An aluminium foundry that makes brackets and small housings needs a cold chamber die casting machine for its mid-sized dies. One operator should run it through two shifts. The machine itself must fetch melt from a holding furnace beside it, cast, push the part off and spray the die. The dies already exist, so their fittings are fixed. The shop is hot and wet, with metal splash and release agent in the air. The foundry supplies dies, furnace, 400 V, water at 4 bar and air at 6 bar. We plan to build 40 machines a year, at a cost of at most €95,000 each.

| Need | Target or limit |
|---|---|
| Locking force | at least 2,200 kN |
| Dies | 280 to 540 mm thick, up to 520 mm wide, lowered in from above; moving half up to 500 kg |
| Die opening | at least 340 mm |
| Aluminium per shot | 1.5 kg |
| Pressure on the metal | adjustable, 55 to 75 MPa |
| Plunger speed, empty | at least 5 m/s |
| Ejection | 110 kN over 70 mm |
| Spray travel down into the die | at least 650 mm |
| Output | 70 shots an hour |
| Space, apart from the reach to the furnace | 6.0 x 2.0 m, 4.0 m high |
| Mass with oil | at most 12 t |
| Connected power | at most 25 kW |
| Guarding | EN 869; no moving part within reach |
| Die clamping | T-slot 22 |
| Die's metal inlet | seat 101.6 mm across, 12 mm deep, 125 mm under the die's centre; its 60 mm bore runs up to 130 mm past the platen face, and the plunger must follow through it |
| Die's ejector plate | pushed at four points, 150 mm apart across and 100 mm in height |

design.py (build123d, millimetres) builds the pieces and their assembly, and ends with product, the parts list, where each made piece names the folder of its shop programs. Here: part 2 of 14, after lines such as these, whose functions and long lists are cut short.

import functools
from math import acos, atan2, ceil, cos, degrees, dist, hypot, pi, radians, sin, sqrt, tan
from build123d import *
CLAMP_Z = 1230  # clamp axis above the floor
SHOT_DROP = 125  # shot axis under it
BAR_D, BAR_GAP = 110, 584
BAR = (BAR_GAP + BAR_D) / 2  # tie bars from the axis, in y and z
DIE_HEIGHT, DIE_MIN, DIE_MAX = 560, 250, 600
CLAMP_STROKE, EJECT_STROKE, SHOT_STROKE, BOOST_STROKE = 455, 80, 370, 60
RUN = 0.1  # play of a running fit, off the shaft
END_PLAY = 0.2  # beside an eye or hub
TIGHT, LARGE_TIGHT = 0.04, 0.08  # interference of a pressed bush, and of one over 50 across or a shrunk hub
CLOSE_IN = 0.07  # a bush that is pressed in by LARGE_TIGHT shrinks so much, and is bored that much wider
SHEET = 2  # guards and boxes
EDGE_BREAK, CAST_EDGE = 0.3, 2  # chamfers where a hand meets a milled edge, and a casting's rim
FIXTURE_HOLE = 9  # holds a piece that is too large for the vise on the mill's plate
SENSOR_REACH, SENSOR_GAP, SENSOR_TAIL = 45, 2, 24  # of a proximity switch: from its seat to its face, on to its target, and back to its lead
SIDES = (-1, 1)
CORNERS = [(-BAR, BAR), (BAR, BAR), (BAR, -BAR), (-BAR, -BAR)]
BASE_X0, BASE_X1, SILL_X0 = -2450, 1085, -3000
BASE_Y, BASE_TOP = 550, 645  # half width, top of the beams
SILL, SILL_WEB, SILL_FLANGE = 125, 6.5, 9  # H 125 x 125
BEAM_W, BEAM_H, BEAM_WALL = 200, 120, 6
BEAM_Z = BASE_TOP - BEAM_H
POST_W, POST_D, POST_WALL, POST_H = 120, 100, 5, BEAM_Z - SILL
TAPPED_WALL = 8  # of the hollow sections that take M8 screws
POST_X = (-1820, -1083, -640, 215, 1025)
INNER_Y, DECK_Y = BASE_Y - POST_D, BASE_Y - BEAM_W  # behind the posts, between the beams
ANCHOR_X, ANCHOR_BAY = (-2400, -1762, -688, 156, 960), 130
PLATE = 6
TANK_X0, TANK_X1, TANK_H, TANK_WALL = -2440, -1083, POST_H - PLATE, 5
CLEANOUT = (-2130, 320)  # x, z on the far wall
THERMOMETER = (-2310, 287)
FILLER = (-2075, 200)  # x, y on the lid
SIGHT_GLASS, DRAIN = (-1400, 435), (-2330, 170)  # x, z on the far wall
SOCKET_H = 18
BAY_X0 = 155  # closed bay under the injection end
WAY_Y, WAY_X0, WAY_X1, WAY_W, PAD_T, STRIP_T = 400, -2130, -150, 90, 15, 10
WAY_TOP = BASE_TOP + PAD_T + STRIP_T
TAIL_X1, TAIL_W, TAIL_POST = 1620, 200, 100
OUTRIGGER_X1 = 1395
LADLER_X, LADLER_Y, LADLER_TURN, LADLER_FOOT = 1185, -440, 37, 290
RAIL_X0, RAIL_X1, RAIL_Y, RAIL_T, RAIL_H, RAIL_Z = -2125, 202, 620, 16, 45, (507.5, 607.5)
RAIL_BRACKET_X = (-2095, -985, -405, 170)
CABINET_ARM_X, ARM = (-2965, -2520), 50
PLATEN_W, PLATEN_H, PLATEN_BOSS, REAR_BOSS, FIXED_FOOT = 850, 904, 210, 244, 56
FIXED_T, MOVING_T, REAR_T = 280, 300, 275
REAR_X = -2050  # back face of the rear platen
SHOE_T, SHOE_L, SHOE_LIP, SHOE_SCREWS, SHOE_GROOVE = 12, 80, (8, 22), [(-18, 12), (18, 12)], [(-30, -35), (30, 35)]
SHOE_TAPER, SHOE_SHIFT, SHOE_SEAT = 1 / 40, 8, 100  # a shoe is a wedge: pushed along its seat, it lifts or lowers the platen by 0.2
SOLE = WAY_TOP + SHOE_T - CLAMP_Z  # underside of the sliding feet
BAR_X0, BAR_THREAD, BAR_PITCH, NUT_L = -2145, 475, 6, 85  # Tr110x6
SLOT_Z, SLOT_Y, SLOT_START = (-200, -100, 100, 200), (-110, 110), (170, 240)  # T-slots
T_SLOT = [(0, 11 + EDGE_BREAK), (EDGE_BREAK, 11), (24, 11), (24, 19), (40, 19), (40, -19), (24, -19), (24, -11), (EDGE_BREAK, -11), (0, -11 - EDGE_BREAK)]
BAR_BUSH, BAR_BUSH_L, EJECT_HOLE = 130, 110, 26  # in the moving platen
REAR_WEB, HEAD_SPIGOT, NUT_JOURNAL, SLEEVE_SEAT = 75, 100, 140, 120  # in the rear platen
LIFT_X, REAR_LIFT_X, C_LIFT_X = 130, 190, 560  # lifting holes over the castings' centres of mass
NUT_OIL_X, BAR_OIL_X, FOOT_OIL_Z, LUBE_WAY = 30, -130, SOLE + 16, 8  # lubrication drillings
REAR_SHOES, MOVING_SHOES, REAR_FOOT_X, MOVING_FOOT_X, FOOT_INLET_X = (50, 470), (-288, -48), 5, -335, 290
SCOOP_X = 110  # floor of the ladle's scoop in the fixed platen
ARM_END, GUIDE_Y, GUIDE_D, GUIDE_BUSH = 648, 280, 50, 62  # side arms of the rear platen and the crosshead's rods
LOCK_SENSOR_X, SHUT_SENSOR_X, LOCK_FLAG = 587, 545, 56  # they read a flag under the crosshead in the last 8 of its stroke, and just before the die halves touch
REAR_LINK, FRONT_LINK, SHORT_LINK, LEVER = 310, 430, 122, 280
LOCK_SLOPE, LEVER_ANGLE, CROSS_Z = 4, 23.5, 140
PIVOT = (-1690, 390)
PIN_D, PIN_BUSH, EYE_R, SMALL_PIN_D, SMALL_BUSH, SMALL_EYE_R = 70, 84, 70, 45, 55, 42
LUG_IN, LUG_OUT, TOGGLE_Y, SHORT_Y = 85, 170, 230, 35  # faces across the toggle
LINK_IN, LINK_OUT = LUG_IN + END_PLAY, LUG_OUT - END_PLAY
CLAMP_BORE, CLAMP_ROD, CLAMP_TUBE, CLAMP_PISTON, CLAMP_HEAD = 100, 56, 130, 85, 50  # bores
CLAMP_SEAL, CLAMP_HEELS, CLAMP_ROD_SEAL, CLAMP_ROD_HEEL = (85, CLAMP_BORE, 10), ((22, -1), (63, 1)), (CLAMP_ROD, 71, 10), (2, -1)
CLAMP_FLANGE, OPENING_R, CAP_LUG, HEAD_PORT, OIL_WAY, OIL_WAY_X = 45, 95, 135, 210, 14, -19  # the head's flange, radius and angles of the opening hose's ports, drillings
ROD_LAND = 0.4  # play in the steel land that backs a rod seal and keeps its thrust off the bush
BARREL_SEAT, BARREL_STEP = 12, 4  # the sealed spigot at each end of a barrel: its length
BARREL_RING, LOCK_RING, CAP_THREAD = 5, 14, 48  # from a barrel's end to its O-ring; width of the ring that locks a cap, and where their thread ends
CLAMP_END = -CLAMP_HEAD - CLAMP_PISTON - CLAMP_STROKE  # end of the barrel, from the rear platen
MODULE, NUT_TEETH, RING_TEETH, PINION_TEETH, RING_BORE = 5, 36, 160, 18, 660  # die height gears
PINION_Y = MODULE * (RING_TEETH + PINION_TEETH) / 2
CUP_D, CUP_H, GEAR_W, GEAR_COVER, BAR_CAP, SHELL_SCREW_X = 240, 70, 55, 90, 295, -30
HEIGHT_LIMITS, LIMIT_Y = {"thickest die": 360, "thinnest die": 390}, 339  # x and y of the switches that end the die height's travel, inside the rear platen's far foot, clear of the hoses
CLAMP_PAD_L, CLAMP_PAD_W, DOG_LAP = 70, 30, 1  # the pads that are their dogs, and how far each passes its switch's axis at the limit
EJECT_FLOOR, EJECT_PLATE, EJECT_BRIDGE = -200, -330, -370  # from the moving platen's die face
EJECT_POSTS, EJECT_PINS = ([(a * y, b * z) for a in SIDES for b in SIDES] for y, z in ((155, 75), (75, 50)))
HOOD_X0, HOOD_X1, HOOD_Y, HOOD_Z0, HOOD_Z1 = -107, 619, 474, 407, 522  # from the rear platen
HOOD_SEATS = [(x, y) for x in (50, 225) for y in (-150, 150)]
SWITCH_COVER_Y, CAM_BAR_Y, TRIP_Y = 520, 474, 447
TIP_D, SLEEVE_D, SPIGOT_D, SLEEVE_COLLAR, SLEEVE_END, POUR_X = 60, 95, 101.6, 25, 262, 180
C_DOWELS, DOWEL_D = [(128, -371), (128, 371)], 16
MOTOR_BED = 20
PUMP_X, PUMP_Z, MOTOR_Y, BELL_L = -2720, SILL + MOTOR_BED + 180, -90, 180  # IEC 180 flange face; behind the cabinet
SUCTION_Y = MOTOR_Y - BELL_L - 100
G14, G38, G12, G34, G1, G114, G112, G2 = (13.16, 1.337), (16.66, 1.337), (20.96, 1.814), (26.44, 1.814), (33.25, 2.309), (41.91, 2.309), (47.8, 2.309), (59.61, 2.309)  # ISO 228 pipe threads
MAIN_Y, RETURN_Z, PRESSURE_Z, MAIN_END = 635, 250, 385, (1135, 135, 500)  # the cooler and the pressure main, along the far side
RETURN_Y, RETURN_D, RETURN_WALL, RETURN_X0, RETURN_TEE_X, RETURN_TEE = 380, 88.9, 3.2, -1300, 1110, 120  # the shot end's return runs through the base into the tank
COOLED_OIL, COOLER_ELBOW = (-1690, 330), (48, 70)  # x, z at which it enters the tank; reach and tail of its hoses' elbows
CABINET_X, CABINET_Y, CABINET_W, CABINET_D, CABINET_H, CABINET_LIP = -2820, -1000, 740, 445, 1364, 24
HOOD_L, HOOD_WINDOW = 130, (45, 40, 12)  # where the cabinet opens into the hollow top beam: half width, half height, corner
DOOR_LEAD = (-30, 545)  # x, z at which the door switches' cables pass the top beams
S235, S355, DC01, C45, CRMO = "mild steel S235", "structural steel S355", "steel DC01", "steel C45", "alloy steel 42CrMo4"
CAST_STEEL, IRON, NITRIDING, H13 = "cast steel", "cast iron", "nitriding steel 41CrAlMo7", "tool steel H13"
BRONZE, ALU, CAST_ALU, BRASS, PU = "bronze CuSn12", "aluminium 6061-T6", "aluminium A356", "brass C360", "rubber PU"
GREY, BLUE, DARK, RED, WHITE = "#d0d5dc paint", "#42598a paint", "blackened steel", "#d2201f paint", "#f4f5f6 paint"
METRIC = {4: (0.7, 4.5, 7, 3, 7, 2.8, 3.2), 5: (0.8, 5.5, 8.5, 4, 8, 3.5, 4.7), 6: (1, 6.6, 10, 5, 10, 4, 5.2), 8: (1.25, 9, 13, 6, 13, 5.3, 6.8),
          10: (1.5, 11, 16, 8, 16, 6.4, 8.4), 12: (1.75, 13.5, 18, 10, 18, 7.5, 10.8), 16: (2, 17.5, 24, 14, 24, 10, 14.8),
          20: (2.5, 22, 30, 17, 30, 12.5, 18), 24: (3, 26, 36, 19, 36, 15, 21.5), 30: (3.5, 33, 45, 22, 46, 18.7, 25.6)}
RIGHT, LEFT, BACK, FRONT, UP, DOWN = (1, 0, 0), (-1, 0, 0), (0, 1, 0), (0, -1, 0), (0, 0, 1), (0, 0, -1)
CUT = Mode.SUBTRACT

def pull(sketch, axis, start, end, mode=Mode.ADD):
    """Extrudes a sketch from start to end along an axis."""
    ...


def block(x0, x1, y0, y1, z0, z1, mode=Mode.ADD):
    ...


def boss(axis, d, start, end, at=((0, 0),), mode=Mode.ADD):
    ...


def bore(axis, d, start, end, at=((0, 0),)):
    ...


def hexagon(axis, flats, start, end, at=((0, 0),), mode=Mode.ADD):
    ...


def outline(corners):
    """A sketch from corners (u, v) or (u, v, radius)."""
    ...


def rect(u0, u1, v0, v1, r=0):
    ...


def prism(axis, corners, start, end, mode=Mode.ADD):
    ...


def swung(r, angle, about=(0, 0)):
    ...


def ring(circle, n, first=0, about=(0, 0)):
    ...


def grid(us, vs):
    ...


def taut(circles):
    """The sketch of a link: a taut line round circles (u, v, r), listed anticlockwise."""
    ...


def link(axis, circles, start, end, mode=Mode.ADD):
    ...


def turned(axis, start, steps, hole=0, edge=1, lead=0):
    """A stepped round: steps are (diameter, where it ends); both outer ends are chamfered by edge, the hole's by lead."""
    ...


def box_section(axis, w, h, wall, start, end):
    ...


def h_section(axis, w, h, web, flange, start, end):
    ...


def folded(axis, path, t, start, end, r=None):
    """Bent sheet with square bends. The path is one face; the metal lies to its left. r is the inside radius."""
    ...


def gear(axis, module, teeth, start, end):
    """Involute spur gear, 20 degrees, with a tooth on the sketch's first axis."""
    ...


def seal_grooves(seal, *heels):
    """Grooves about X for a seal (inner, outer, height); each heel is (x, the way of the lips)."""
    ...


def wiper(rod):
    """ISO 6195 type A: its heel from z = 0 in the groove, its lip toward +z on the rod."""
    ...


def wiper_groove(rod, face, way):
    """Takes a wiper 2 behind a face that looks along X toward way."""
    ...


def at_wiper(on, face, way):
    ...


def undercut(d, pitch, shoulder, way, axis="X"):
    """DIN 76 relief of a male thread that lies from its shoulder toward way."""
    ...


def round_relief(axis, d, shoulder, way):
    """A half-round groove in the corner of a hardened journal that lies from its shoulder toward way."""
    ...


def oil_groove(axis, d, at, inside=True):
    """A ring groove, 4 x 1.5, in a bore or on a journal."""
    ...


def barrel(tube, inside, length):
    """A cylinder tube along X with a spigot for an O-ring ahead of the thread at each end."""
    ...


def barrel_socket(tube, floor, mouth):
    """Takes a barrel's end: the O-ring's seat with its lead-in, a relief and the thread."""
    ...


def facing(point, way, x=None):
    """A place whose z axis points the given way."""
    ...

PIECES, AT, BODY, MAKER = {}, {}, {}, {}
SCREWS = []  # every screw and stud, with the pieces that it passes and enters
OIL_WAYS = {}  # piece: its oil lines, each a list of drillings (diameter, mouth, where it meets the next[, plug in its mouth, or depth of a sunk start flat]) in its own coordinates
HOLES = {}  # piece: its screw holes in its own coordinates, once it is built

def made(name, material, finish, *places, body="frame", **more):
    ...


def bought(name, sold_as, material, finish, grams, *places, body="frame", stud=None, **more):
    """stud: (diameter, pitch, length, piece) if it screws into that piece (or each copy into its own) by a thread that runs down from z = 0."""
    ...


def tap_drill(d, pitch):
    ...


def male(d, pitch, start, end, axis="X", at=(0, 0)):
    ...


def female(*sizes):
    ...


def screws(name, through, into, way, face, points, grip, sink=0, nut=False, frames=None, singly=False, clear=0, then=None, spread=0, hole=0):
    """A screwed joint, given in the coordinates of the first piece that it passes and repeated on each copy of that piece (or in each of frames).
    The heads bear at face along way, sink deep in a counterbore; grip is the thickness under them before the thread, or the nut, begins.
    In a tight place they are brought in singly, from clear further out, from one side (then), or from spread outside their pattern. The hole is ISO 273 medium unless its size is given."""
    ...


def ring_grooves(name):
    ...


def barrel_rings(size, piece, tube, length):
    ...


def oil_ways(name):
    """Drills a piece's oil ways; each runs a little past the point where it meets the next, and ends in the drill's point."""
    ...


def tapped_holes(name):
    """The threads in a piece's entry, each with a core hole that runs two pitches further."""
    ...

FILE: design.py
def screw_holes(part, name):
    """Drills, counterbores and taps a piece for the screws that name it. Threads run two pitches past the screw, core holes two more."""
    room, holes = part.bounding_box(), {}
    inside = lambda p: all(lo - 0.01 <= v <= hi + 0.01 for lo, v, hi in zip(room.min, p, room.max))
    for s in SCREWS:
        tapped = s["into"] == name
        if not tapped and name not in s["through"]:
            continue
        start, end = (s["grip"], s["length"]) if tapped else (0, s["grip"])
        for k, place in enumerate(AT[name]):
            axis = Plane(place.inverse() * s["at"])
            if not any(inside(axis.origin - axis.z_dir * (start + 0.5 + step)) for step in range(ceil(end - start))):
                continue
            s["holds"].append(f"{name}-{k + 1}")
            hole = {"at": [round(v, 3) for v in axis.origin - axis.z_dir * (start if tapped else -s["sink"])], "along": [round(-v, 6) for v in axis.z_dir]}
            if not tapped:
                hole.update(d=s["hole"] or METRIC[round(s["d"])][1], depth=end + s["sink"], **({"counterbore": [METRIC[s["d"]][2] + (1 if s["d"] < 8 else 2), s["sink"]]} if s["sink"] else {}))
            elif s["pitch"]:
                hole.update(d=tap_drill(s["d"], s["pitch"]), depth=ceil(end - start + 4 * s["pitch"]) + 1, tap=s["d"], pitch=s["pitch"], tap_depth=ceil(end - start + 2 * s["pitch"]))
            else:
                hole.update(d=round(0.78 * s["d"], 1), depth=end - start)
            holes[tuple(round(v, 1) for v in hole["at"])] = hole
    HOLES[name], tools = list(holes.values()), []
    for h in HOLES[name]:
        wide = h.get("counterbore") or (h.get("tap"), h.get("tap_depth"))
        tools += [Solid.make_cylinder(d / 2, depth, Plane(h["at"], z_dir=h["along"])) for d, depth in ((h["d"], h["depth"]), wide) if d]
        if "tap" in h and "bought" in PIECES[name]:
            PIECES[name].setdefault("threads", []).append({"male": False, "d": h["tap"], "pitch": h["pitch"], "from": h["at"], "to": list(Vector(h["at"]) + Vector(h["along"]) * h["tap_depth"])})
    add(tools, mode=CUT)


# ======== Base: one weldment, stress relieved, its pads milled afterwards
@made("Sill", S235, BLUE, *[Pos(SILL_X0, s * (BASE_Y - SILL / 2), 0) for s in SIDES])
def make_sill():
    with BuildPart() as p:
        h_section("X", SILL, SILL, SILL_WEB, SILL_FLANGE, 0, BASE_X1 - SILL_X0)
        bore("Z", 22, 0, SILL_FLANGE, grid([x - SILL_X0 for x in ANCHOR_X], (-36, 36)))  # M20 anchors
    return p.part


@made("Sill rib", S235, BLUE, *[Pos(x, s * (BASE_Y - (SILL - SILL_WEB) / 4), SILL_FLANGE) for s in SIDES
                                for x in (SILL_X0 + 5, POST_X[1], *[a + k * ANCHOR_BAY / 2 for a in ANCHOR_X for k in SIDES])])
def make_sill_rib():
    with BuildPart() as p:
        block(-5, 5, -(SILL - SILL_WEB) / 4, (SILL - SILL_WEB) / 4, 0, SILL - 2 * SILL_FLANGE)
    return p.part


@made("Cross sill", S235, BLUE, *[Pos(x, 0, 0) * Rot(0, 0, 90) for x in (SILL_X0 + SILL / 2, BASE_X0, POST_X[1], POST_X[3], BASE_X1 - SILL / 2)])
def make_cross_sill():
    with BuildPart() as p:
        h_section("X", SILL, SILL, SILL_WEB, SILL_FLANGE, SILL - BASE_Y, BASE_Y - SILL)
    return p.part


@made("Post", S235, BLUE, *[Pos(x, s * (BASE_Y - POST_D / 2), SILL) for s in SIDES for x in POST_X])
def make_post():
    with BuildPart() as p:
        box_section("Z", POST_W, POST_D, TAPPED_WALL, 0, POST_H)
        screw_holes(p.part, "Post")
    return p.part


@made("End post", S235, BLUE, *[Pos(BASE_X0 + 30, s * (BASE_Y - POST_D / 2), SILL) for s in SIDES])
def make_end_post():
    with BuildPart() as p:
        box_section("Z", 60, POST_D, POST_WALL, 0, POST_H)
    return p.part


@made("Top beam", S235, BLUE, *[Pos(BASE_X0, s * (BASE_Y - BEAM_W / 2), BEAM_Z + BEAM_H / 2) for s in SIDES],
      threads=[female(16, 1.5, s * BEAM_W / 2, s * (BEAM_W / 2 - BEAM_WALL), "Y", (DOOR_LEAD[0] - BASE_X0, DOOR_LEAD[1] - BEAM_Z - BEAM_H / 2)) for s in SIDES])
def make_top_beam():
    with BuildPart() as p:
        box_section("X", BEAM_W, BEAM_H, BEAM_WALL, 0, BASE_X1 - BASE_X0)
        tapped_holes("Top beam")
        screw_holes(p.part, "Top beam")
    return p.part


@made("Cross beam", S235, BLUE, *[Pos(x, 0, BEAM_Z + BEAM_H / 2) for x in (BASE_X0 + POST_W / 2, POST_X[1], POST_X[3], POST_X[4])])
def make_cross_beam():
    with BuildPart() as p:
        box_section("Y", POST_W, BEAM_H, POST_WALL, -DECK_Y, DECK_Y)
        screw_holes(p.part, "Cross beam")
    return p.part


@made("Tank tub", S235, BLUE, Pos(TANK_X0, 0, SILL))
def make_tank_tub():
    with BuildPart() as p:
        folded("X", [(-INNER_Y, TANK_H), (-INNER_Y, 0), (INNER_Y, 0), (INNER_Y, TANK_H)], TANK_WALL, 0, TANK_X1 - TANK_X0, 8)
        bore("Y", 220, INNER_Y - TANK_WALL, INNER_Y, [(CLEANOUT[0] - TANK_X0, CLEANOUT[1] - SILL)])
        bore("Y", 28, INNER_Y - TANK_WALL, INNER_Y, [(x - TANK_X0, z - SILL) for x, z in (SIGHT_GLASS, DRAIN, COOLED_OIL)])
        bore("Y", 22, -INNER_Y, TANK_WALL - INNER_Y, [(THERMOMETER[0] - TANK_X0, THERMOMETER[1] - SILL)])
    return p.part


@made("Tank head", S235, BLUE, Pos(TANK_X0 - PLATE, 0, SILL))
def make_tank_head():
    with BuildPart() as p:
        block(0, PLATE, -INNER_Y, INNER_Y, 0, POST_H)
        bore("X", 48.5, 0, PLATE, [(SUCTION_Y, PUMP_Z - SILL)])
    return p.part


@made("Bulkhead", S235, BLUE, *[Pos(x, 0, SILL) for x in (TANK_X1, BAY_X0, BASE_X1 - PLATE)])
def make_bulkhead():
    with BuildPart() as p:
        block(0, PLATE, -INNER_Y, INNER_Y, 0, POST_H)
        bore("X", RETURN_D + 0.4, 0, PLATE, [(RETURN_Y, RETURN_Z - SILL)])
    return p.part


@made("Tank baffle", S235, BLUE, Pos(TANK_X0 + 470, 0, SILL + TANK_WALL))
def make_tank_baffle():
    with BuildPart() as p:
        block(0, TANK_WALL, 15 - INNER_Y, INNER_Y - 15, 0, 230)  # parts the return side from the suction side
    return p.part


@made("Tank lid", S235, BLUE, Pos(TANK_X0, 0, SILL + TANK_H))
def make_tank_lid():
    with BuildPart() as p:
        block(0, TANK_X1 - TANK_X0, -INNER_Y, INNER_Y, 0, PLATE)
        bore("Z", 36, 0, PLATE, [(FILLER[0] - TANK_X0, FILLER[1])])
    return p.part


@made("Cleanout ring", S235, BLUE, facing((CLEANOUT[0], INNER_Y, CLEANOUT[1]), BACK))
def make_cleanout_ring():
    with BuildPart() as p:
        turned("Z", 0, [(290, 15)], 220, edge=0)
        screw_holes(p.part, "Cleanout ring")
    return p.part


@made("Cleanout gasket", "rubber NBR", "black rubber", AT["Cleanout ring"][0] * Pos(0, 0, 15))
def make_cleanout_gasket():
    with BuildPart() as p:
        turned("Z", 0, [(290, 2)], 220, edge=0)
        screw_holes(p.part, "Cleanout gasket")
    return p.part


@made("Cleanout cover", S235, BLUE, AT["Cleanout ring"][0] * Pos(0, 0, 17))
def make_cleanout_cover():
    with BuildPart() as p:
        boss("Z", 290, 0, PLATE)
        screw_holes(p.part, "Cleanout cover")
    return p.part


screws("Bolt M8x20", ("Cleanout cover", "Cleanout gasket"), "Cleanout ring", UP, PLATE, ring(255, 6), PLATE + 2)


@made("Tank socket", S235, BLUE, *[facing((x, INNER_Y, z), BACK) for x, z in (SIGHT_GLASS, DRAIN)], facing((THERMOMETER[0], -INNER_Y, THERMOMETER[1]), FRONT), Pos(*FILLER, BEAM_Z),
      facing((COOLED_OIL[0], INNER_Y, COOLED_OIL[1]), BACK))
def make_tank_socket():
    with BuildPart() as p:
        turned("Z", 0, [(50, SOCKET_H)])  # G1
        screw_holes(p.part, "Tank socket")
    return p.part


ON_SIGHT_GLASS, ON_DRAIN, ON_THERMOMETER, ON_FILLER, ON_COOLED_OIL = [at * Pos(0, 0, SOCKET_H) for at in AT["Tank socket"]]


@bought("Oil thermometer", "dial thermometer 80, back entry with pocket G1, 0 to 100 C", "stainless steel", "white paint", 280, ON_THERMOMETER, stud=(*G1, 16, "Tank socket"))
def make_oil_thermometer():
    with BuildPart() as p:
        turned("Z", -45, [(8, -16), (G1[0], 0), (40, 6), (80, 26)])
        bore("Z", 70, 23, 26)
        link("Z", [(0, 0, 4), (22, -14, 1)], 23, 24)
    return p.part


@bought("Sight glass", "oil level sight glass G1 with sealing ring", "aluminium", "aluminium", 36, ON_SIGHT_GLASS, stud=(*G1, 16, "Tank socket"))
def make_sight_glass():
    with BuildPart() as p:
        boss("Z", G1[0], -16, 0)
        hexagon("Z", 40, 0, 8)
        bore("Z", 25, 5, 8)
        bore("Z", 25, -16, 2)
    return p.part


@made("Window plate", S235, BLUE, *[Pos(POST_X[1] + POST_W / 2, s * (BASE_Y - 11), SILL) for s in SIDES])
def make_window_plate():
    with BuildPart() as p:
        block(0, POST_X[2] - POST_X[1] - POST_W, -PLATE / 2, PLATE / 2, 0, POST_H)
        prism("Y", rect(36, 254, 30, 294, 6), -PLATE, PLATE, CUT)
    return p.part


@made("Drip tray", S235, BLUE, Pos(TANK_X1 + PLATE, 0, SILL))
def make_drip_tray():
    with BuildPart() as p:
        block(0, BAY_X0 - TANK_X1 - PLATE, -INNER_Y, INNER_Y, 0, 3)
    return p.part


@made("Bay wall", S235, BLUE, *[Pos(BAY_X0 + PLATE, s * (INNER_Y - 2), SILL) for s in SIDES])
def make_bay_wall():
    with BuildPart() as p:
        block(0, BASE_X1 - BAY_X0 - 2 * PLATE, -2, 2, 0, POST_H)
    return p.part


@made("Deck", S235, BLUE, Pos(POST_X[3] + POST_W / 2, 0, BASE_TOP - 12))
def make_deck():
    with BuildPart() as p:
        block(0, POST_X[4] - POST_X[3] - POST_W, -DECK_Y, DECK_Y, 0, PLATE)
    return p.part


@made("Filter deck", S235, BLUE, Pos(BASE_X0 + POST_W, 0, BASE_TOP - 12))
def make_filter_deck():
    with BuildPart() as p:
        block(0, 200, -DECK_Y, DECK_Y, 0, 12)
        screw_holes(p.part, "Filter deck")
    return p.part


@made("Motor bed", S235, BLUE, Pos(SILL_X0, 0, SILL))
def make_motor_bed():
    with BuildPart() as p:
        block(60, 500, -60, 480, 0, MOTOR_BED)
        screw_holes(p.part, "Motor bed")
    return p.part


@made("Way pad", S235, BLUE, *[Pos(WAY_X0, s * WAY_Y, BASE_TOP) for s in SIDES])
def make_way_pad():
    with BuildPart() as p:
        block(0, WAY_X1 - WAY_X0, -50, 50, 0, PAD_T)
        screw_holes(p.part, "Way pad")
    return p.part


@made("Wear strip", C45, "steel", *[Pos(WAY_X0, s * WAY_Y, BASE_TOP + PAD_T) for s in SIDES])
def make_wear_strip():
    with BuildPart() as p:
        block(0, WAY_X1 - WAY_X0, -WAY_W / 2, WAY_W / 2, 0, STRIP_T)
        screw_holes(p.part, "Wear strip")
    return p.part


screws("Cap screw M6x16", "Wear strip", "Way pad", UP, 3.5, [(30 + 384 * k, 0) for k in range(6)], 3.5, sink=6.5)


@made("Platen seat", S235, BLUE, *[Pos(FIXED_T / 2, 0, BASE_TOP) * Rot(0, 0, a) * Pos(0, DECK_Y, 0) for a in (180, 0)])
def make_platen_seat():
    with BuildPart() as p:
        block(-150, 150, 0, 170, 0, PAD_T + STRIP_T)
        screw_holes(p.part, "Platen seat")
    return p.part


@made("Outrigger", S235, BLUE, Pos(BASE_X1, BEAM_W / 2 - BASE_Y, BEAM_Z + BEAM_H / 2))
def make_outrigger():
    with BuildPart() as p:
        box_section("X", BEAM_W, BEAM_H, BEAM_WALL, 0, OUTRIGGER_X1 - BASE_X1 - PLATE)
        screw_holes(p.part, "Outrigger")
    return p.part


ON_CABLE_HOOD = Pos(BASE_X0 - HOOD_L / 2, CABINET_Y + CABINET_D + BEAM_W / 2, BEAM_Z + BEAM_H / 2)


def hood_window(x, z):
    a, b, r = HOOD_WINDOW
    return rect(x - a, x + a, z - b, z + b, r)


@made("Cable hood", S235, BLUE, ON_CABLE_HOOD)
def make_cable_hood():
    with BuildPart() as p:
        box_section("X", BEAM_W, BEAM_H, BEAM_WALL, -HOOD_L / 2, HOOD_L / 2)
        prism("Y", hood_window(0, 0), -BEAM_W / 2, 0, CUT)
        screw_holes(p.part, "Cable hood")
    return p.part


@made("Beam cap", S235, BLUE, *[Pos(x, y, BEAM_Z + BEAM_H / 2) for x, y in ((OUTRIGGER_X1 - PLATE, BEAM_W / 2 - BASE_Y), (BASE_X1, BASE_Y - BEAM_W / 2), (TAIL_X1, 0),
                                                                             (BASE_X0 - HOOD_L - PLATE, ON_CABLE_HOOD.position.Y), (BASE_X0 - PLATE, BASE_Y - BEAM_W / 2))])
def make_beam_cap():
    with BuildPart() as p:
        prism("X", rect(-BEAM_W / 2, BEAM_W / 2, -BEAM_H / 2, BEAM_H / 2, 1.5 * BEAM_WALL), 0, PLATE)
    return p.part


@made("Ledge", S235, BLUE, *[Pos(x, y, BASE_TOP - 20) for x, y in ((LADLER_X, -BASE_Y - 25), (BASE_X1 + LADLER_FOOT / 2, 25 - DECK_Y))])
def make_ledge():
    with BuildPart() as p:
        block(-LADLER_FOOT / 2, LADLER_FOOT / 2, -25, 25, 0, 20)
        screw_holes(p.part, "Ledge")
    return p.part


@made("Ledge rib", S235, BLUE, *[Pos(LADLER_X + x, -BASE_Y, BASE_TOP - 20) for x in (-138, 0, 138)])
def make_ledge_rib():
    with BuildPart() as p:
        prism("X", [(0, 0), (-50, 0), (-50, -10), (0, -45)], -5, 5)
    return p.part


@made("Tail sill", S235, BLUE, Pos(BASE_X1, 0, 0))
def make_tail_sill():
    with BuildPart() as p:
        h_section("X", TAIL_W, SILL, SILL_WEB, SILL_FLANGE, 0, TAIL_X1 - BASE_X1)
    return p.part


@made("Tail rib", S235, BLUE, *[Pos(x, s * (TAIL_W + SILL_WEB) / 4, SILL_FLANGE) for s in SIDES for x in (TAIL_X1 - 150, TAIL_X1 - 5)])
def make_tail_rib():
    with BuildPart() as p:
        block(-5, 5, -(TAIL_W - SILL_WEB) / 4, (TAIL_W - SILL_WEB) / 4, 0, SILL - 2 * SILL_FLANGE)
    return p.part


@made("Tail post", S235, BLUE, Pos(TAIL_X1 - TAIL_POST / 2, 0, SILL))
def make_tail_post():
    with BuildPart() as p:
        box_section("Z", TAIL_POST, TAIL_W, POST_WALL, 0, POST_H)
    return p.part


@made("Tail beam", S235, BLUE, Pos(BASE_X1, 0, BEAM_Z + BEAM_H / 2))
def make_tail_beam():
    with BuildPart() as p:
        box_section("X", BEAM_W, BEAM_H, BEAM_WALL, 0, TAIL_X1 - BASE_X1)
        screw_holes(p.part, "Tail beam")
    return p.part


@made("Tail pad", S235, BLUE, Pos(TAIL_X1 - TAIL_POST / 2, 0, BASE_TOP))
def make_tail_pad():
    with BuildPart() as p:
        block(-70, 50, -130, 130, 0, 20)
        screw_holes(p.part, "Tail pad")
    return p.part


@made("Pipe arm", S235, BLUE, Pos(TAIL_X1, -65, 180))
def make_pipe_arm():
    with BuildPart() as p:
        box_section("X", ARM, ARM, BEAM_WALL, 0, 290)
        screw_holes(p.part, "Pipe arm")
    return p.part


@made("Cabinet arm", S235, BLUE, *[Pos(x, SILL - BASE_Y, SILL + ARM / 2) for x in CABINET_ARM_X])
def make_cabinet_arm():
    with BuildPart() as p:
        box_section("Y", ARM, ARM, TAPPED_WALL, -545, 0)
        screw_holes(p.part, "Cabinet arm")
    return p.part


@made("Rail bracket", S235, BLUE, *[Pos(x, 0, sum(RAIL_Z) / 2) * Rot(0, 0, a) * Pos(0, -BASE_Y, 0) for a in (0, 180) for x in RAIL_BRACKET_X])
def make_rail_bracket():
    with BuildPart() as p:
        block(-15, 15, BASE_Y - RAIL_Y + RAIL_T / 2, 0, -62, 62)
        screw_holes(p.part, "Rail bracket")
    return p.part


# ======== Clamp
KNEE = swung(REAR_LINK, -LOCK_SLOPE, PIVOT)
FRONT_PIN = swung(REAR_LINK + FRONT_LINK, -LOCK_SLOPE, PIVOT)
LEVER_PIN = swung(LEVER, -LOCK_SLOPE - LEVER_ANGLE, PIVOT)
CROSS_PIN = (LEVER_PIN[0] - sqrt(SHORT_LINK ** 2 - (LEVER_PIN[1] - CROSS_Z) ** 2), CROSS_Z)
ON_FIXED, ON_MOVING, ON_REAR = Pos(0, 0, CLAMP_Z), Pos(-DIE_HEIGHT, 0, CLAMP_Z), Pos(REAR_X, 0, CLAMP_Z)
LOCK_SEAT, HEIGHT_SEAT = -LOCK_FLAG - SENSOR_GAP - SENSOR_REACH, PINION_Y + MODULE * (PINION_TEETH / 2 + 1) + SENSOR_GAP + SENSOR_REACH
LIMIT_SEAT = BASE_TOP + CLAMP_PAD_W + SENSOR_GAP + SENSOR_REACH - CLAMP_Z
HALVES = (Rot(0, 0, 0), Rot(180, 0, 0))  # upper and lower toggle
AT_BARS = [Rot(45 - 90 * k, 0, 0) * Pos(0, 0, BAR * sqrt(2)) for k in range(4)]  # on each tie bar, z outward


def platen(x0, x1, boss_d):
    """The slab of a platen with a boss round each tie bar."""
    with BuildSketch() as s:
        RectangleRounded(PLATEN_W, PLATEN_H, 130)
        with Locations(*CORNERS):
            Circle(boss_d / 2)
        fillet([v for v in s.vertices() if abs(dist((abs(v.X), abs(v.Y)), (BAR, BAR)) - boss_d / 2) < RUN], 25)
    pull(s.sketch, "X", x0, x1)


def lifting_thread(x, top=PLATEN_H / 2):
    """Takes an M30 eye bolt.."""
    return female(30, 3.5, top, top - 48, "Z", (x, 0))


def t_slots(way):
    """DIN 650 T-slot 22 in the die face at x = 0."""
    for s in SIDES:
        for z in SLOT_Z:
            prism("Y", [(way * x, z + v) for x, v in T_SLOT], s * SLOT_START[0], s * PLATEN_H / 2, CUT)
        for y in SLOT_Y:
            prism("Z", [(way * x, y + v) for x, v in T_SLOT], s * SLOT_START[1], s * PLATEN_H / 2, CUT)


def toggle_lugs(face, x, z):
    """Three lugs above and three below, from a platen's face to the pin at (x, z)."""
    for s in SIDES:
        for y0, y1 in ((-TOGGLE_Y, -LUG_OUT), (-LUG_IN, LUG_IN), (LUG_OUT, TOGGLE_Y)):
            block(face, x, y0, y1, s * z - 75, s * z + 75)
            boss("Y", 150, y0, y1, [(x, s * z)])


def lube_ways(bar_x, boss_d, foot_x, shoes):
    """A platen's lubrication: one drilling through each pair of tie bar bores, and one along each foot to its shoes.."""
    return {"bars": [(LUBE_WAY, (bar_x, -BAR - boss_d / 2, s * BAR), (bar_x, BAR, s * BAR)) for s in SIDES],
            "feet": [(LUBE_WAY, (foot_x, s * WAY_Y, FOOT_OIL_Z), (shoes[1], s * WAY_Y, FOOT_OIL_Z)) for s in SIDES],
            "shoes": [(5, (x, s * WAY_Y, SOLE), (x, s * WAY_Y, FOOT_OIL_Z)) for s in SIDES for x in shoes]}


def shoe_places(xs):
    return [Pos(x, s * WAY_Y, SOLE) * Rot(0, 0, 90 - 90 * s) for x in xs for s in SIDES]


def shoe_wedge(length):
    return [(-length / 2, -SHOE_T), (length / 2, -SHOE_T), *[(x, (x + SHOE_SEAT / 2) * SHOE_TAPER) for x in (length / 2, -length / 2)]]


def shoe_seats(xs):
    with BuildPart(mode=Mode.PRIVATE) as seat:
        prism("Y", shoe_wedge(SHOE_SEAT), -WAY_W / 2, WAY_W / 2)
    add([at * seat.part for at in shoe_places(xs)], mode=CUT)


def on_toggle(point, slope=0, y=0):
    return [ON_FIXED * half * Pos(point[0], y, point[1]) * Rot(0, slope, 0) for half in HALVES]


def pin_at(point, y):
    return [facing((point[0], -y, CLAMP_Z + s * point[1]), FRONT) for s in (1, -1)]


def fixed_platen_casting():
    with BuildPart() as slab:
        platen(0, FIXED_T, PLATEN_BOSS)
        for s in SIDES:
            sole = WAY_TOP - CLAMP_Z
            prism("X", [(s * 300, -400), (s * 345, sole), (s * 515, sole), (s * 515, sole + FIXED_FOOT), (s * 425, sole + FIXED_FOOT, 15), (s * 425, -400)], 0, FIXED_T)
        chamfer(slab.faces().filter_by(Axis.X).edges(), CAST_EDGE)
    add(slab.part)
    with BuildSketch(Plane.YZ.offset(SCOOP_X)) as floor:
        with Locations((0, -15)):
            RectangleRounded(220, 440, 100)
    with BuildSketch(Plane.YZ.offset(FIXED_T)) as mouth:
        RectangleRounded(620, 560, 150)
    loft([floor.sketch, mouth.sketch], mode=CUT)  # room for the ladle


@made("Fixed platen", CAST_STEEL, GREY, ON_FIXED, threads=[lifting_thread(LIFT_X)])
def make_fixed_platen():
    with BuildPart() as p:
        fixed_platen_casting()
        bore("X", BAR_D + RUN, 0, FIXED_T, CORNERS)
        bore("X", SLEEVE_D, 0, SCOOP_X, [(0, -SHOT_DROP)])
        bore("X", SPIGOT_D + 0.4, 0, SLEEVE_COLLAR, [(0, -SHOT_DROP)])
        bore("X", DOWEL_D, FIXED_T - 30, FIXED_T, C_DOWELS)
        t_slots(1)
        tapped_holes("Fixed platen")
        screw_holes(p.part, "Fixed platen")
    return p.part


screws("Bolt M24x80", "Fixed platen", "Platen seat", UP, WAY_TOP - CLAMP_Z + FIXED_FOOT, grid((50, 140, 230), (-485, 485)), FIXED_FOOT)


def moving_platen_casting():
    platen(-MOVING_T, 0, PLATEN_BOSS)
    toggle_lugs(-MOVING_T, FRONT_PIN[0] + DIE_HEIGHT, FRONT_PIN[1])
    for s in SIDES:
        prism("Y", rect(MOVING_FOOT_X, 0, SOLE, -450), s * (WAY_Y - WAY_W / 2), s * (WAY_Y + WAY_W / 2))  # foot
        block(-MOVING_T, 0, s * (WAY_Y - WAY_W / 2), s * 415, -450, -400)
        prism("Y", rect(-300, -35, SOLE + 25, -470, 12), s * 420, s * 450, CUT)
        for z in (-128, 128):
            prism("Y", rect(-195, -65, z - 62, z + 62, 22), s * 290, s * PLATEN_W / 2, CUT)  # cored pockets
    block(-270, -150, -CAM_BAR_Y, -430, BAR - 22, BAR + 22)  # pad of the cam bar
    prism("X", rect(-250, 250, -215, 215, 50), -MOVING_T, EJECT_FLOOR, CUT)  # room for the ejector


OIL_WAYS["Moving platen"] = lube_ways(BAR_OIL_X, PLATEN_BOSS, MOVING_FOOT_X, MOVING_SHOES)


@made("Moving platen", CAST_STEEL, GREY, ON_MOVING, body="moving platen", threads=[lifting_thread(-MOVING_T / 2), *[female(24, 3, EJECT_FLOOR, EJECT_FLOOR + 40, "X", at) for at in EJECT_POSTS]])
def make_moving_platen():
    with BuildPart() as p:
        moving_platen_casting()
        bore("Y", PIN_D, -TOGGLE_Y, TOGGLE_Y, [(FRONT_PIN[0] + DIE_HEIGHT, s * FRONT_PIN[1]) for s in SIDES])
        bore("X", BAR_BUSH, -MOVING_T, 0, CORNERS)
        bore("X", EJECT_HOLE, EJECT_FLOOR, 0, EJECT_PINS + grid((-50, 0, 50), (-100, 100)))  # ejector holes
        t_slots(-1)
        shoe_seats(MOVING_SHOES)
        oil_ways("Moving platen")
        tapped_holes("Moving platen")
        screw_holes(p.part, "Moving platen")
    return p.part


@made("Bar bush", BRONZE, "bronze", *[ON_MOVING * Pos(x, y, z) * Rot(0, 0, a) for x, a in ((-MOVING_T, 180), (0, 0)) for y, z in CORNERS], body="moving platen")
def make_bar_bush():
    with BuildPart() as p:
        turned("X", -BAR_BUSH_L, [(BAR_BUSH + LARGE_TIGHT, 0)], BAR_D + RUN + CLOSE_IN, lead=1)
        oil_groove("X", BAR_D + RUN, -BAR_BUSH_L / 2)
        wiper_groove(BAR_D, 0, 1)
    return p.part


@bought("Bar wiper", "rod wiper ISO 6195 A 110 x 118 x 5", PU, "blue", 10, *[at_wiper(at, 0, 1) for at in AT["Bar bush"]], body="moving platen")
def make_bar_wiper():
    with BuildPart() as p:
        wiper(BAR_D)
    return p.part


def rear_platen_casting():
    platen(0, REAR_T, REAR_BOSS)
    toggle_lugs(REAR_T, PIVOT[0] - REAR_X, PIVOT[1])
    for s in SIDES:
        side = s * PLATEN_W / 2
        prism("Y", [(REAR_T, -208), (456, -112, 40), (ARM_END, -112), (ARM_END, 112), (456, 112, 40), (REAR_T, 208)], s * 375, side)  # side arm
        prism("X", [(side, -112), (s * 275, -112), (s * 235, -65), (s * 235, 65), (s * 275, 112), (side, 112)], ARM_END - 50, ARM_END)
        prism("Y", rect(370, 595, -45, 25, 18), s * 370, side, CUT)  # window on the guide rod
        prism("Y", [(REAR_FOOT_X, SOLE), (512, SOLE), (512, SOLE + 22), (335, -462, 30), (REAR_FOOT_X, -462)], s * (WAY_Y - WAY_W / 2), s * (WAY_Y + WAY_W / 2))  # foot
        block(REAR_FOOT_X, REAR_T, s * (WAY_Y - WAY_W / 2), side, -462, -400)
    boss("Z", 50, PLATEN_H / 2, HOOD_Z1 - SHEET, HOOD_SEATS)
    block(SHUT_SENSOR_X - 18, ARM_END - 50, GUIDE_Y - 18, GUIDE_Y + 18, LOCK_SEAT, LOCK_SEAT + 20)  # lug of the proximity switches
    block(min(HEIGHT_LIMITS.values()) - 18, max(HEIGHT_LIMITS.values()) + 18, LIMIT_Y - 18, WAY_Y - WAY_W / 2, LIMIT_SEAT - 20, LIMIT_SEAT)  # lug of the die height's limit switches
    block(100, 250, SHEET - SWITCH_COVER_Y, -PLATEN_W / 2, 265, 305)  # seat of the switch cover
    prism("X", rect(-215, 215, -265, 265, 40), REAR_WEB, REAR_T, CUT)  # room for the crosshead and the folded levers
    prism("X", rect(-345, 345, -110, 110, 40), REAR_WEB, REAR_T, CUT)
    bore("X", 110, 32, REAR_WEB, [(s * GUIDE_Y, 0) for s in SIDES])


OIL_WAYS["Rear platen"] = lube_ways(NUT_OIL_X, REAR_BOSS, REAR_FOOT_X, REAR_SHOES) | {"inlet": [(5, (FOOT_INLET_X, -WAY_Y - WAY_W / 2, FOOT_OIL_Z), (FOOT_INLET_X, -WAY_Y, FOOT_OIL_Z))]}

@made("Rear platen", CAST_STEEL, GREY, ON_REAR, body="rear platen", threads=[lifting_thread(REAR_LIFT_X), *[female(56, 2, 0, 32, "X", (s * GUIDE_Y, 0)) for s in SIDES]])
def make_rear_platen():
    with BuildPart() as p:
        rear_platen_casting()
        guides = [(s * GUIDE_Y, 0) for s in SIDES]
        bore("Y", PIN_D, -TOGGLE_Y, TOGGLE_Y, [(PIVOT[0] - REAR_X, s * PIVOT[1]) for s in SIDES])
        bore("X", GUIDE_D, ARM_END - 50, ARM_END - 14, guides)
        bore("X", HEAD_SPIGOT, 0, REAR_WEB)
        bore("X", BAR_D + 1, 0, REAR_T, CORNERS)
        bore("X", NUT_JOURNAL, 0, 62, CORNERS)
        bore("X", SLEEVE_SEAT, REAR_T - 15, REAR_T, CORNERS)
        shoe_seats(REAR_SHOES)
        oil_ways("Rear platen")
        tapped_holes("Rear platen")
        screw_holes(p.part, "Rear platen")
    return p.part


@made("Shoe", BRONZE, "bronze", *[on * at for on, xs in ((ON_REAR, REAR_SHOES), (ON_MOVING, MOVING_SHOES)) for at in shoe_places(xs)], body=["rear platen"] * 4 + ["moving platen"] * 4)
def make_shoe():
    """Screwed to the side of the foot, so that it is set, and changed, with the platen in place."""
    with BuildPart() as p:
        prism("Y", shoe_wedge(SHOE_L), -WAY_W / 2, WAY_W / 2)
        block(-SHOE_L / 2, SHOE_L / 2, WAY_W / 2, WAY_W / 2 + SHOE_LIP[0], -SHOE_T, SHOE_LIP[1])
        for x, z in SHOE_SCREWS:
            link("Y", [(x + s * SHOE_SHIFT, z, 4.6) for s in SIDES], WAY_W / 2, WAY_W, CUT)
        link("Z", [(*end, 3.5) for end in SHOE_GROOVE], -SHOE_T, 1.5 - SHOE_T, CUT)  # oil groove
        link("Z", [(s * SHOE_SHIFT, 0, 3.5) for s in SIDES], -SHOE_T, SHOE_T, CUT)
        screw_holes(p.part, "Shoe")
    return p.part


screws("Bolt M8x20", "Shoe", "Rear platen", BACK, WAY_W / 2 + SHOE_LIP[0], SHOE_SCREWS, SHOE_LIP[0], frames=AT["Shoe"][:4])
screws("Bolt M8x20", "Shoe", "Moving platen", BACK, WAY_W / 2 + SHOE_LIP[0], SHOE_SCREWS, SHOE_LIP[0], frames=AT["Shoe"][4:])


@made("Tie bar", CRMO, "chrome", *[ON_FIXED * at * Pos(BAR_X0, 0, 0) for at in AT_BARS],
      threads=[male(BAR_D, BAR_PITCH, 0, BAR_THREAD), male(BAR_D, BAR_PITCH, FIXED_T - BAR_X0 - 10, FIXED_T + NUT_L - BAR_X0)])
def make_tie_bar():
    with BuildPart() as p:
        turned("X", 0, [(BAR_D, FIXED_T + NUT_L - BAR_X0)], edge=4)
        screw_holes(p.part, "Tie bar")
    return p.part


@made("Bar nut", C45, GREY, *[ON_FIXED * at * Pos(FIXED_T, 0, 0) for at in AT_BARS], threads=[female(BAR_D, BAR_PITCH, 0, NUT_L)])
def make_bar_nut():
    with BuildPart() as p:
        turned("X", 0, [(184, NUT_L)], BAR_D, edge=8)
        screw_holes(p.part, "Bar nut")
    return p.part


@made("Bar keeper", S235, GREY, *[at * Pos(NUT_L, 0, 0) for at in AT["Bar nut"]])
def make_bar_keeper():
    with BuildPart() as p:
        prism("X", rect(-92, 92, -36, 36, 20), 0, 20)
        screw_holes(p.part, "Bar keeper")
    return p.part


screws("Bolt M16x130", ("Bar keeper", "Bar nut"), "Fixed platen", RIGHT, 20, [(-74, 0), (74, 0)], NUT_L + 20)
screws("Cap screw M10x45", "Bar keeper", "Tie bar", RIGHT, 9, [(-28, 0), (28, 0)], 9, sink=11)


LEVER_EYE, LINK_Y, LINK_HALF = swung(LEVER, -LEVER_ANGLE), (LINK_IN + LINK_OUT) / 2, (LINK_OUT - LINK_IN) / 2


def rear_link_casting():
    knee = (REAR_LINK, 0)
    block(88, REAR_LINK, -TOGGLE_Y, TOGGLE_Y, -45, 45)
    boss("Y", 2 * EYE_R, -TOGGLE_Y, TOGGLE_Y, [knee])
    for s in SIDES:
        link("Y", [(0, 0, EYE_R), (130, 0, 44)], s * LINK_IN, s * LINK_OUT)
        link("Y", [(140, 0, 40), (*LEVER_EYE, SMALL_EYE_R), (*knee, 40)], s * (SHORT_Y + END_PLAY), s * LINK_OUT)
        link("Y", [(*knee, EYE_R + 4), (*swung(200, 0, knee), EYE_R + 4), (*swung(200, 126, knee), 50)], s * LUG_IN, s * LUG_OUT, CUT)  # the front link folds in here


@made("Rear link", CAST_STEEL, GREY, *on_toggle(PIVOT, LOCK_SLOPE), body=["upper rear link", "lower rear link"])
def make_rear_link():
    with BuildPart() as p:
        rear_link_casting()
        bore("Y", PIN_BUSH, -TOGGLE_Y, TOGGLE_Y)
        bore("Y", PIN_D, -TOGGLE_Y, TOGGLE_Y, [(REAR_LINK, 0)])
        bore("Y", SMALL_PIN_D, -TOGGLE_Y, TOGGLE_Y, [LEVER_EYE])
        screw_holes(p.part, "Rear link")
    return p.part


def front_link_casting():
    prism("X", rect(5 - LINK_HALF, LINK_HALF - 5, -48, 48, 8), 0, FRONT_LINK)
    boss("Y", 2 * EYE_R, -LINK_HALF, LINK_HALF, [(0, 0), (FRONT_LINK, 0)])


@made("Front link", CAST_STEEL, GREY, *[at for s in SIDES for at in on_toggle(KNEE, LOCK_SLOPE, s * LINK_Y)], body=["upper front links", "lower front links"] * 2)
def make_front_link():
    with BuildPart() as p:
        front_link_casting()
        bore("Y", PIN_BUSH, -LINK_HALF, LINK_HALF, [(0, 0), (FRONT_LINK, 0)])
        bore("Y", FIXTURE_HOLE, -LINK_HALF, LINK_HALF, grid((110, FRONT_LINK - 110), (-28, 28)))
    return p.part


@made("Short link", C45, GREY, *on_toggle(CROSS_PIN, -degrees(atan2(LEVER_PIN[1] - CROSS_Z, LEVER_PIN[0] - CROSS_PIN[0]))), body=["upper short link", "lower short link"])
def make_short_link():
    with BuildPart() as p:
        link("Y", [(0, 0, 40), (SHORT_LINK, 0, 40)], -SHORT_Y, SHORT_Y)
        bore("Y", SMALL_BUSH, -SHORT_Y, SHORT_Y, [(0, 0), (SHORT_LINK, 0)])
        oil_ways("Short link")
    return p.part


OIL_WAYS["Short link"] = {"lever pin to crosshead pin": [(6, (SHORT_LINK + 40, 0, 0), (20, 0, 0))]}  # the bush shuts its mouth


@made("Link bush", "bronze CuAl10", "bronze", *[at * facing((0, s * LINK_Y, 0), BACK) for s in SIDES for at in AT["Rear link"]],
      *[at * facing((x, 0, 0), BACK) for x in (0, FRONT_LINK) for at in AT["Front link"]], body=BODY["Rear link"] * 2 + BODY["Front link"] * 2)
def make_link_bush():
    with BuildPart() as p:
        turned("Z", -LINK_HALF, [(PIN_BUSH + LARGE_TIGHT, LINK_HALF)], PIN_D + CLOSE_IN, lead=1)
        oil_groove("Z", PIN_D, 0)
    return p.part


@made("Short link bush", "bronze CuAl10", "bronze", *[at * facing((x, 0, 0), BACK, way) for x, way in ((0, RIGHT), (SHORT_LINK, LEFT)) for at in AT["Short link"]], body=BODY["Short link"] * 2)
def make_short_link_bush():
    with BuildPart() as p:
        turned("Z", -SHORT_Y, [(SMALL_BUSH + LARGE_TIGHT, SHORT_Y)], SMALL_PIN_D + CLOSE_IN, lead=1)
        oil_groove("Z", SMALL_PIN_D, 0)
        bore("X", 3.5, 0, SMALL_BUSH)
    return p.part


def pin_oil_holes(half, *bushes):
    """From the fitting in a pin's head to the middle of each bush."""
    return {"along": [(LUBE_WAY, (0, 0, 10), (0, 0, -half - max(bushes) - 2))], "across": [(4, (0, PIN_D / 2, -half - y), (0, 0, -half - y)) for y in bushes]}


OIL_WAYS["Toggle pin"], OIL_WAYS["Lever pin"] = pin_oil_holes(TOGGLE_Y, -LINK_Y, LINK_Y), pin_oil_holes(LINK_OUT, 0)


@made("Toggle pin", NITRIDING, "steel", *pin_at(PIVOT, TOGGLE_Y), *pin_at(KNEE, TOGGLE_Y), *pin_at(FRONT_PIN, TOGGLE_Y), body=["rear platen"] * 2 + BODY["Rear link"] + ["moving platen"] * 2)
def make_toggle_pin():
    with BuildPart() as p:
        turned("Z", -2 * TOGGLE_Y, [(PIN_D - RUN, 0), (110, 10)], edge=2)
        round_relief("Z", PIN_D - RUN, 0, -1)
        oil_ways("Toggle pin")
        screw_holes(p.part, "Toggle pin")
    return p.part


@made("Lever pin", NITRIDING, "steel", *pin_at(LEVER_PIN, LINK_OUT), body=BODY["Rear link"])
def make_lever_pin():
    with BuildPart() as p:
        turned("Z", -2 * LINK_OUT, [(SMALL_PIN_D - RUN, 0), (78, 8)], edge=1.5)
        round_relief("Z", SMALL_PIN_D - RUN, 0, -1)
        oil_ways("Lever pin")
        screw_holes(p.part, "Lever pin")
    return p.part


@made("Crosshead pin", NITRIDING, "steel", *pin_at(CROSS_PIN, LUG_IN), body="crosshead")
def make_crosshead_pin():
    with BuildPart() as p:
        turned("Z", -2 * LUG_IN, [(SMALL_PIN_D - RUN, 0), (78, 8)], edge=1.5)
        round_relief("Z", SMALL_PIN_D - RUN, 0, -1)
        screw_holes(p.part, "Crosshead pin")
    return p.part


for k, holder in enumerate(("Rear platen", "Rear link", "Moving platen")):
    screws("Cap screw M8x25", "Toggle pin", holder, UP, 10, ring(92, 2), 10, frames=AT["Toggle pin"][2 * k:2 * k + 2])
screws("Cap screw M6x16", "Lever pin", "Rear link", UP, 8, ring(63, 1, 180), 8)
screws("Cap screw M6x16", "Crosshead pin", "Crosshead", UP, 8, ring(63, 1), 8)


ON_CROSSHEAD = ON_FIXED * Pos(CROSS_PIN[0], 0, 0)
GUIDES, GUIDE_OIL_X = [(s * GUIDE_Y, 0) for s in SIDES], -46


def crosshead_casting():
    prism("Y", rect(-55, 55, -80, 80, 12), -LUG_IN, LUG_IN)
    boss("X", 100, 55, 80)
    prism("Y", rect(-55, 0, -42, 42, 8), -GUIDE_Y, GUIDE_Y)
    boss("X", 100, -96, 4, GUIDES)
    block(-20, 4, GUIDE_Y - 12, GUIDE_Y + 12, -LOCK_FLAG, -42)
    for s in SIDES:
        link("Y", [(0, -CROSS_Z, 45), (0, CROSS_Z, 45)], s * (SHORT_Y + END_PLAY), s * LUG_IN)


OIL_WAYS["Crosshead"] = {"grease": [(4, (GUIDE_OIL_X, s * (GUIDE_Y + 50), 0), (GUIDE_OIL_X, s * (GUIDE_Y + GUIDE_D / 2), 0)) for s in SIDES]}  # from each nipple to its bush


@made("Crosshead", CAST_STEEL, GREY, ON_CROSSHEAD, body="crosshead")
def make_crosshead():
    with BuildPart() as p:
        crosshead_casting()
        bore("Y", SMALL_PIN_D, -LUG_IN, LUG_IN, [(0, -CROSS_Z), (0, CROSS_Z)])
        bore("X", GUIDE_BUSH, -96, 4, GUIDES)
        bore("X", 48.5, -55, 80)
        oil_ways("Crosshead")
        screw_holes(p.part, "Crosshead")
    return p.part


@made("Guide bush", BRONZE, "bronze", *[ON_CROSSHEAD * half * Pos(GUIDE_OIL_X, -GUIDE_Y, 0) for half in HALVES], body="crosshead")
def make_guide_bush():
    with BuildPart() as p:
        turned("X", -50, [(GUIDE_BUSH + LARGE_TIGHT, 50)], GUIDE_D + CLOSE_IN, lead=1)
        oil_groove("X", GUIDE_D, 0)
        bore("Y", 3.5, -GUIDE_BUSH, 0)  # under the grease nipple
    return p.part


@made("Guide rod", CRMO, "chrome", *[ON_REAR * Pos(0, s * GUIDE_Y, 0) for s in SIDES], body="rear platen", threads=[male(56, 2, 0, 30)])
def make_guide_rod():
    with BuildPart() as p:
        turned("X", 0, [(56, 30), (GUIDE_D - RUN, ARM_END - 14)], edge=2)
        bore("X", 8, 0, 10, ring(34, 2))  # for a pin spanner
    return p.part


@made("Clamp head", C45, GREY, ON_REAR, body="rear platen", threads=[female(CLAMP_TUBE, 2, -CLAMP_HEAD - 40, -CLAMP_HEAD - BARREL_SEAT - 3)])
def make_clamp_head():
    with BuildPart() as p:
        turned("X", -CLAMP_HEAD - 40, [(150, -CLAMP_FLANGE), (230, 0), (HEAD_SPIGOT - RUN, 60)], CLAMP_ROD + ROD_LAND, edge=2)
        barrel_socket(CLAMP_TUBE, -CLAMP_HEAD, -CLAMP_HEAD - 40)
        bore("X", 70, 30, 60)
        seal_grooves(CLAMP_ROD_SEAL, CLAMP_ROD_HEEL)
        oil_ways("Clamp head")
        screw_holes(p.part, "Clamp head")
    return p.part


screws("Cap screw M20x80", "Clamp head", "Rear platen", LEFT, -CLAMP_FLANGE, ring(190, 6), CLAMP_FLANGE, singly=True)


CLAMP_L = CLAMP_PISTON + CLAMP_STROKE


@made("Clamp barrel", S355, GREY, ON_REAR * Pos(CLAMP_END, 0, 0), body="rear platen", threads=[male(CLAMP_TUBE, 2, BARREL_SEAT, CAP_THREAD), male(CLAMP_TUBE, 2, CLAMP_L - BARREL_SEAT, CLAMP_L - 45)])
def make_clamp_barrel():
    with BuildPart() as p:
        barrel(CLAMP_TUBE, CLAMP_BORE, CLAMP_L)
        ring_grooves("Clamp barrel")
    return p.part


barrel_rings("120x3.5", "Clamp barrel", CLAMP_TUBE, CLAMP_L)


@made("Clamp cap", C45, GREY, ON_REAR * Pos(CLAMP_END, 0, 0), body="rear platen", threads=[female(CLAMP_TUBE, 2, 30, BARREL_SEAT + 3)])
def make_clamp_cap():
    with BuildPart() as p:
        with BuildSketch() as s:
            Circle(85)
            add(taut([(0, 0, 50), (*swung(OPENING_R, CAP_LUG), 21)]))  # port of the opening hose
            fillet([v for v in s.vertices() if v.X < 0 and abs(dist((v.X, v.Y), (0, 0)) - 85) < RUN], 12)
            add(outline(rect(-60, 60, -90, -76)), mode=CUT)  # seat of the valve block
        pull(s.sketch, "X", -38, 30)
        barrel_socket(CLAMP_TUBE, 0, 30)
        oil_ways("Clamp cap")
        screw_holes(p.part, "Clamp cap")
    return p.part


CLAMP_ROD_X = REAR_X - CLAMP_HEAD - CLAMP_PISTON
CLAMP_ROD_L = CROSS_PIN[0] - 55 - CLAMP_ROD_X  # to its shoulder on the crosshead


@made("Clamp piston", "ductile iron GJS-600", "steel", Pos(CLAMP_ROD_X, 0, CLAMP_Z), body="crosshead", threads=[female(42, 3, 0, CLAMP_PISTON)])
def make_clamp_piston():
    with BuildPart() as p:
        turned("X", 0, [(CLAMP_BORE - RUN, CLAMP_PISTON)], 42)
        seal_grooves(CLAMP_SEAL, *CLAMP_HEELS)
        bore("X", 8, 0, 10, ring(64, 2))  # for a pin spanner; thread sealant locks and seals it on the rod
    return p.part


@made("Clamp rod", CRMO, "chrome", Pos(CLAMP_ROD_X, 0, CLAMP_Z), body="crosshead", threads=[male(42, 3, 2, CLAMP_PISTON - 6), male(48, 3, CLAMP_ROD_L + 125, CLAMP_ROD_L + 176)])
def make_clamp_rod():
    with BuildPart() as p:
        turned("X", 2, [(42, CLAMP_PISTON), (CLAMP_ROD - RUN, CLAMP_ROD_L), (48, CLAMP_ROD_L + 176)], edge=2)
        undercut(42, 3, CLAMP_PISTON, -1)
    return p.part


@bought("Clamp rod nut", "hexagon nut M48x3, class 10", "steel", "steel", 950, ON_CROSSHEAD * Pos(80, 0, 0), body="crosshead", threads=[female(48, 3, 0, 38)])
def make_clamp_rod_nut():
    with BuildPart() as p:
        hexagon("X", 75, 0, 38)
        bore("X", 48, 0, 38)  # set with high-strength threadlocker
    return p.part


# ---- Die height: a ring gear turns the four nuts together
@made("Gear nut", "bronze CuAl10", "bronze", *[ON_REAR * at * Rot(180 / NUT_TEETH, 0, 0) for at in AT_BARS], body=[f"nut {k}" for k in (1, 2, 3, 4)], threads=[female(BAR_D, BAR_PITCH, -GEAR_W, 60)])
def make_gear_nut():
    with BuildPart() as p:
        gear("X", MODULE, NUT_TEETH, -GEAR_W, 0)
        turned("X", -GEAR_W / 2, [(NUT_JOURNAL - RUN, 60)])
        bore("X", BAR_D, -GEAR_W, 60)
        oil_groove("X", NUT_JOURNAL, NUT_OIL_X, inside=False)
        bore("Z", 3, 0, NUT_JOURNAL, [(NUT_OIL_X, 0)])  # oil to the thread
    return p.part
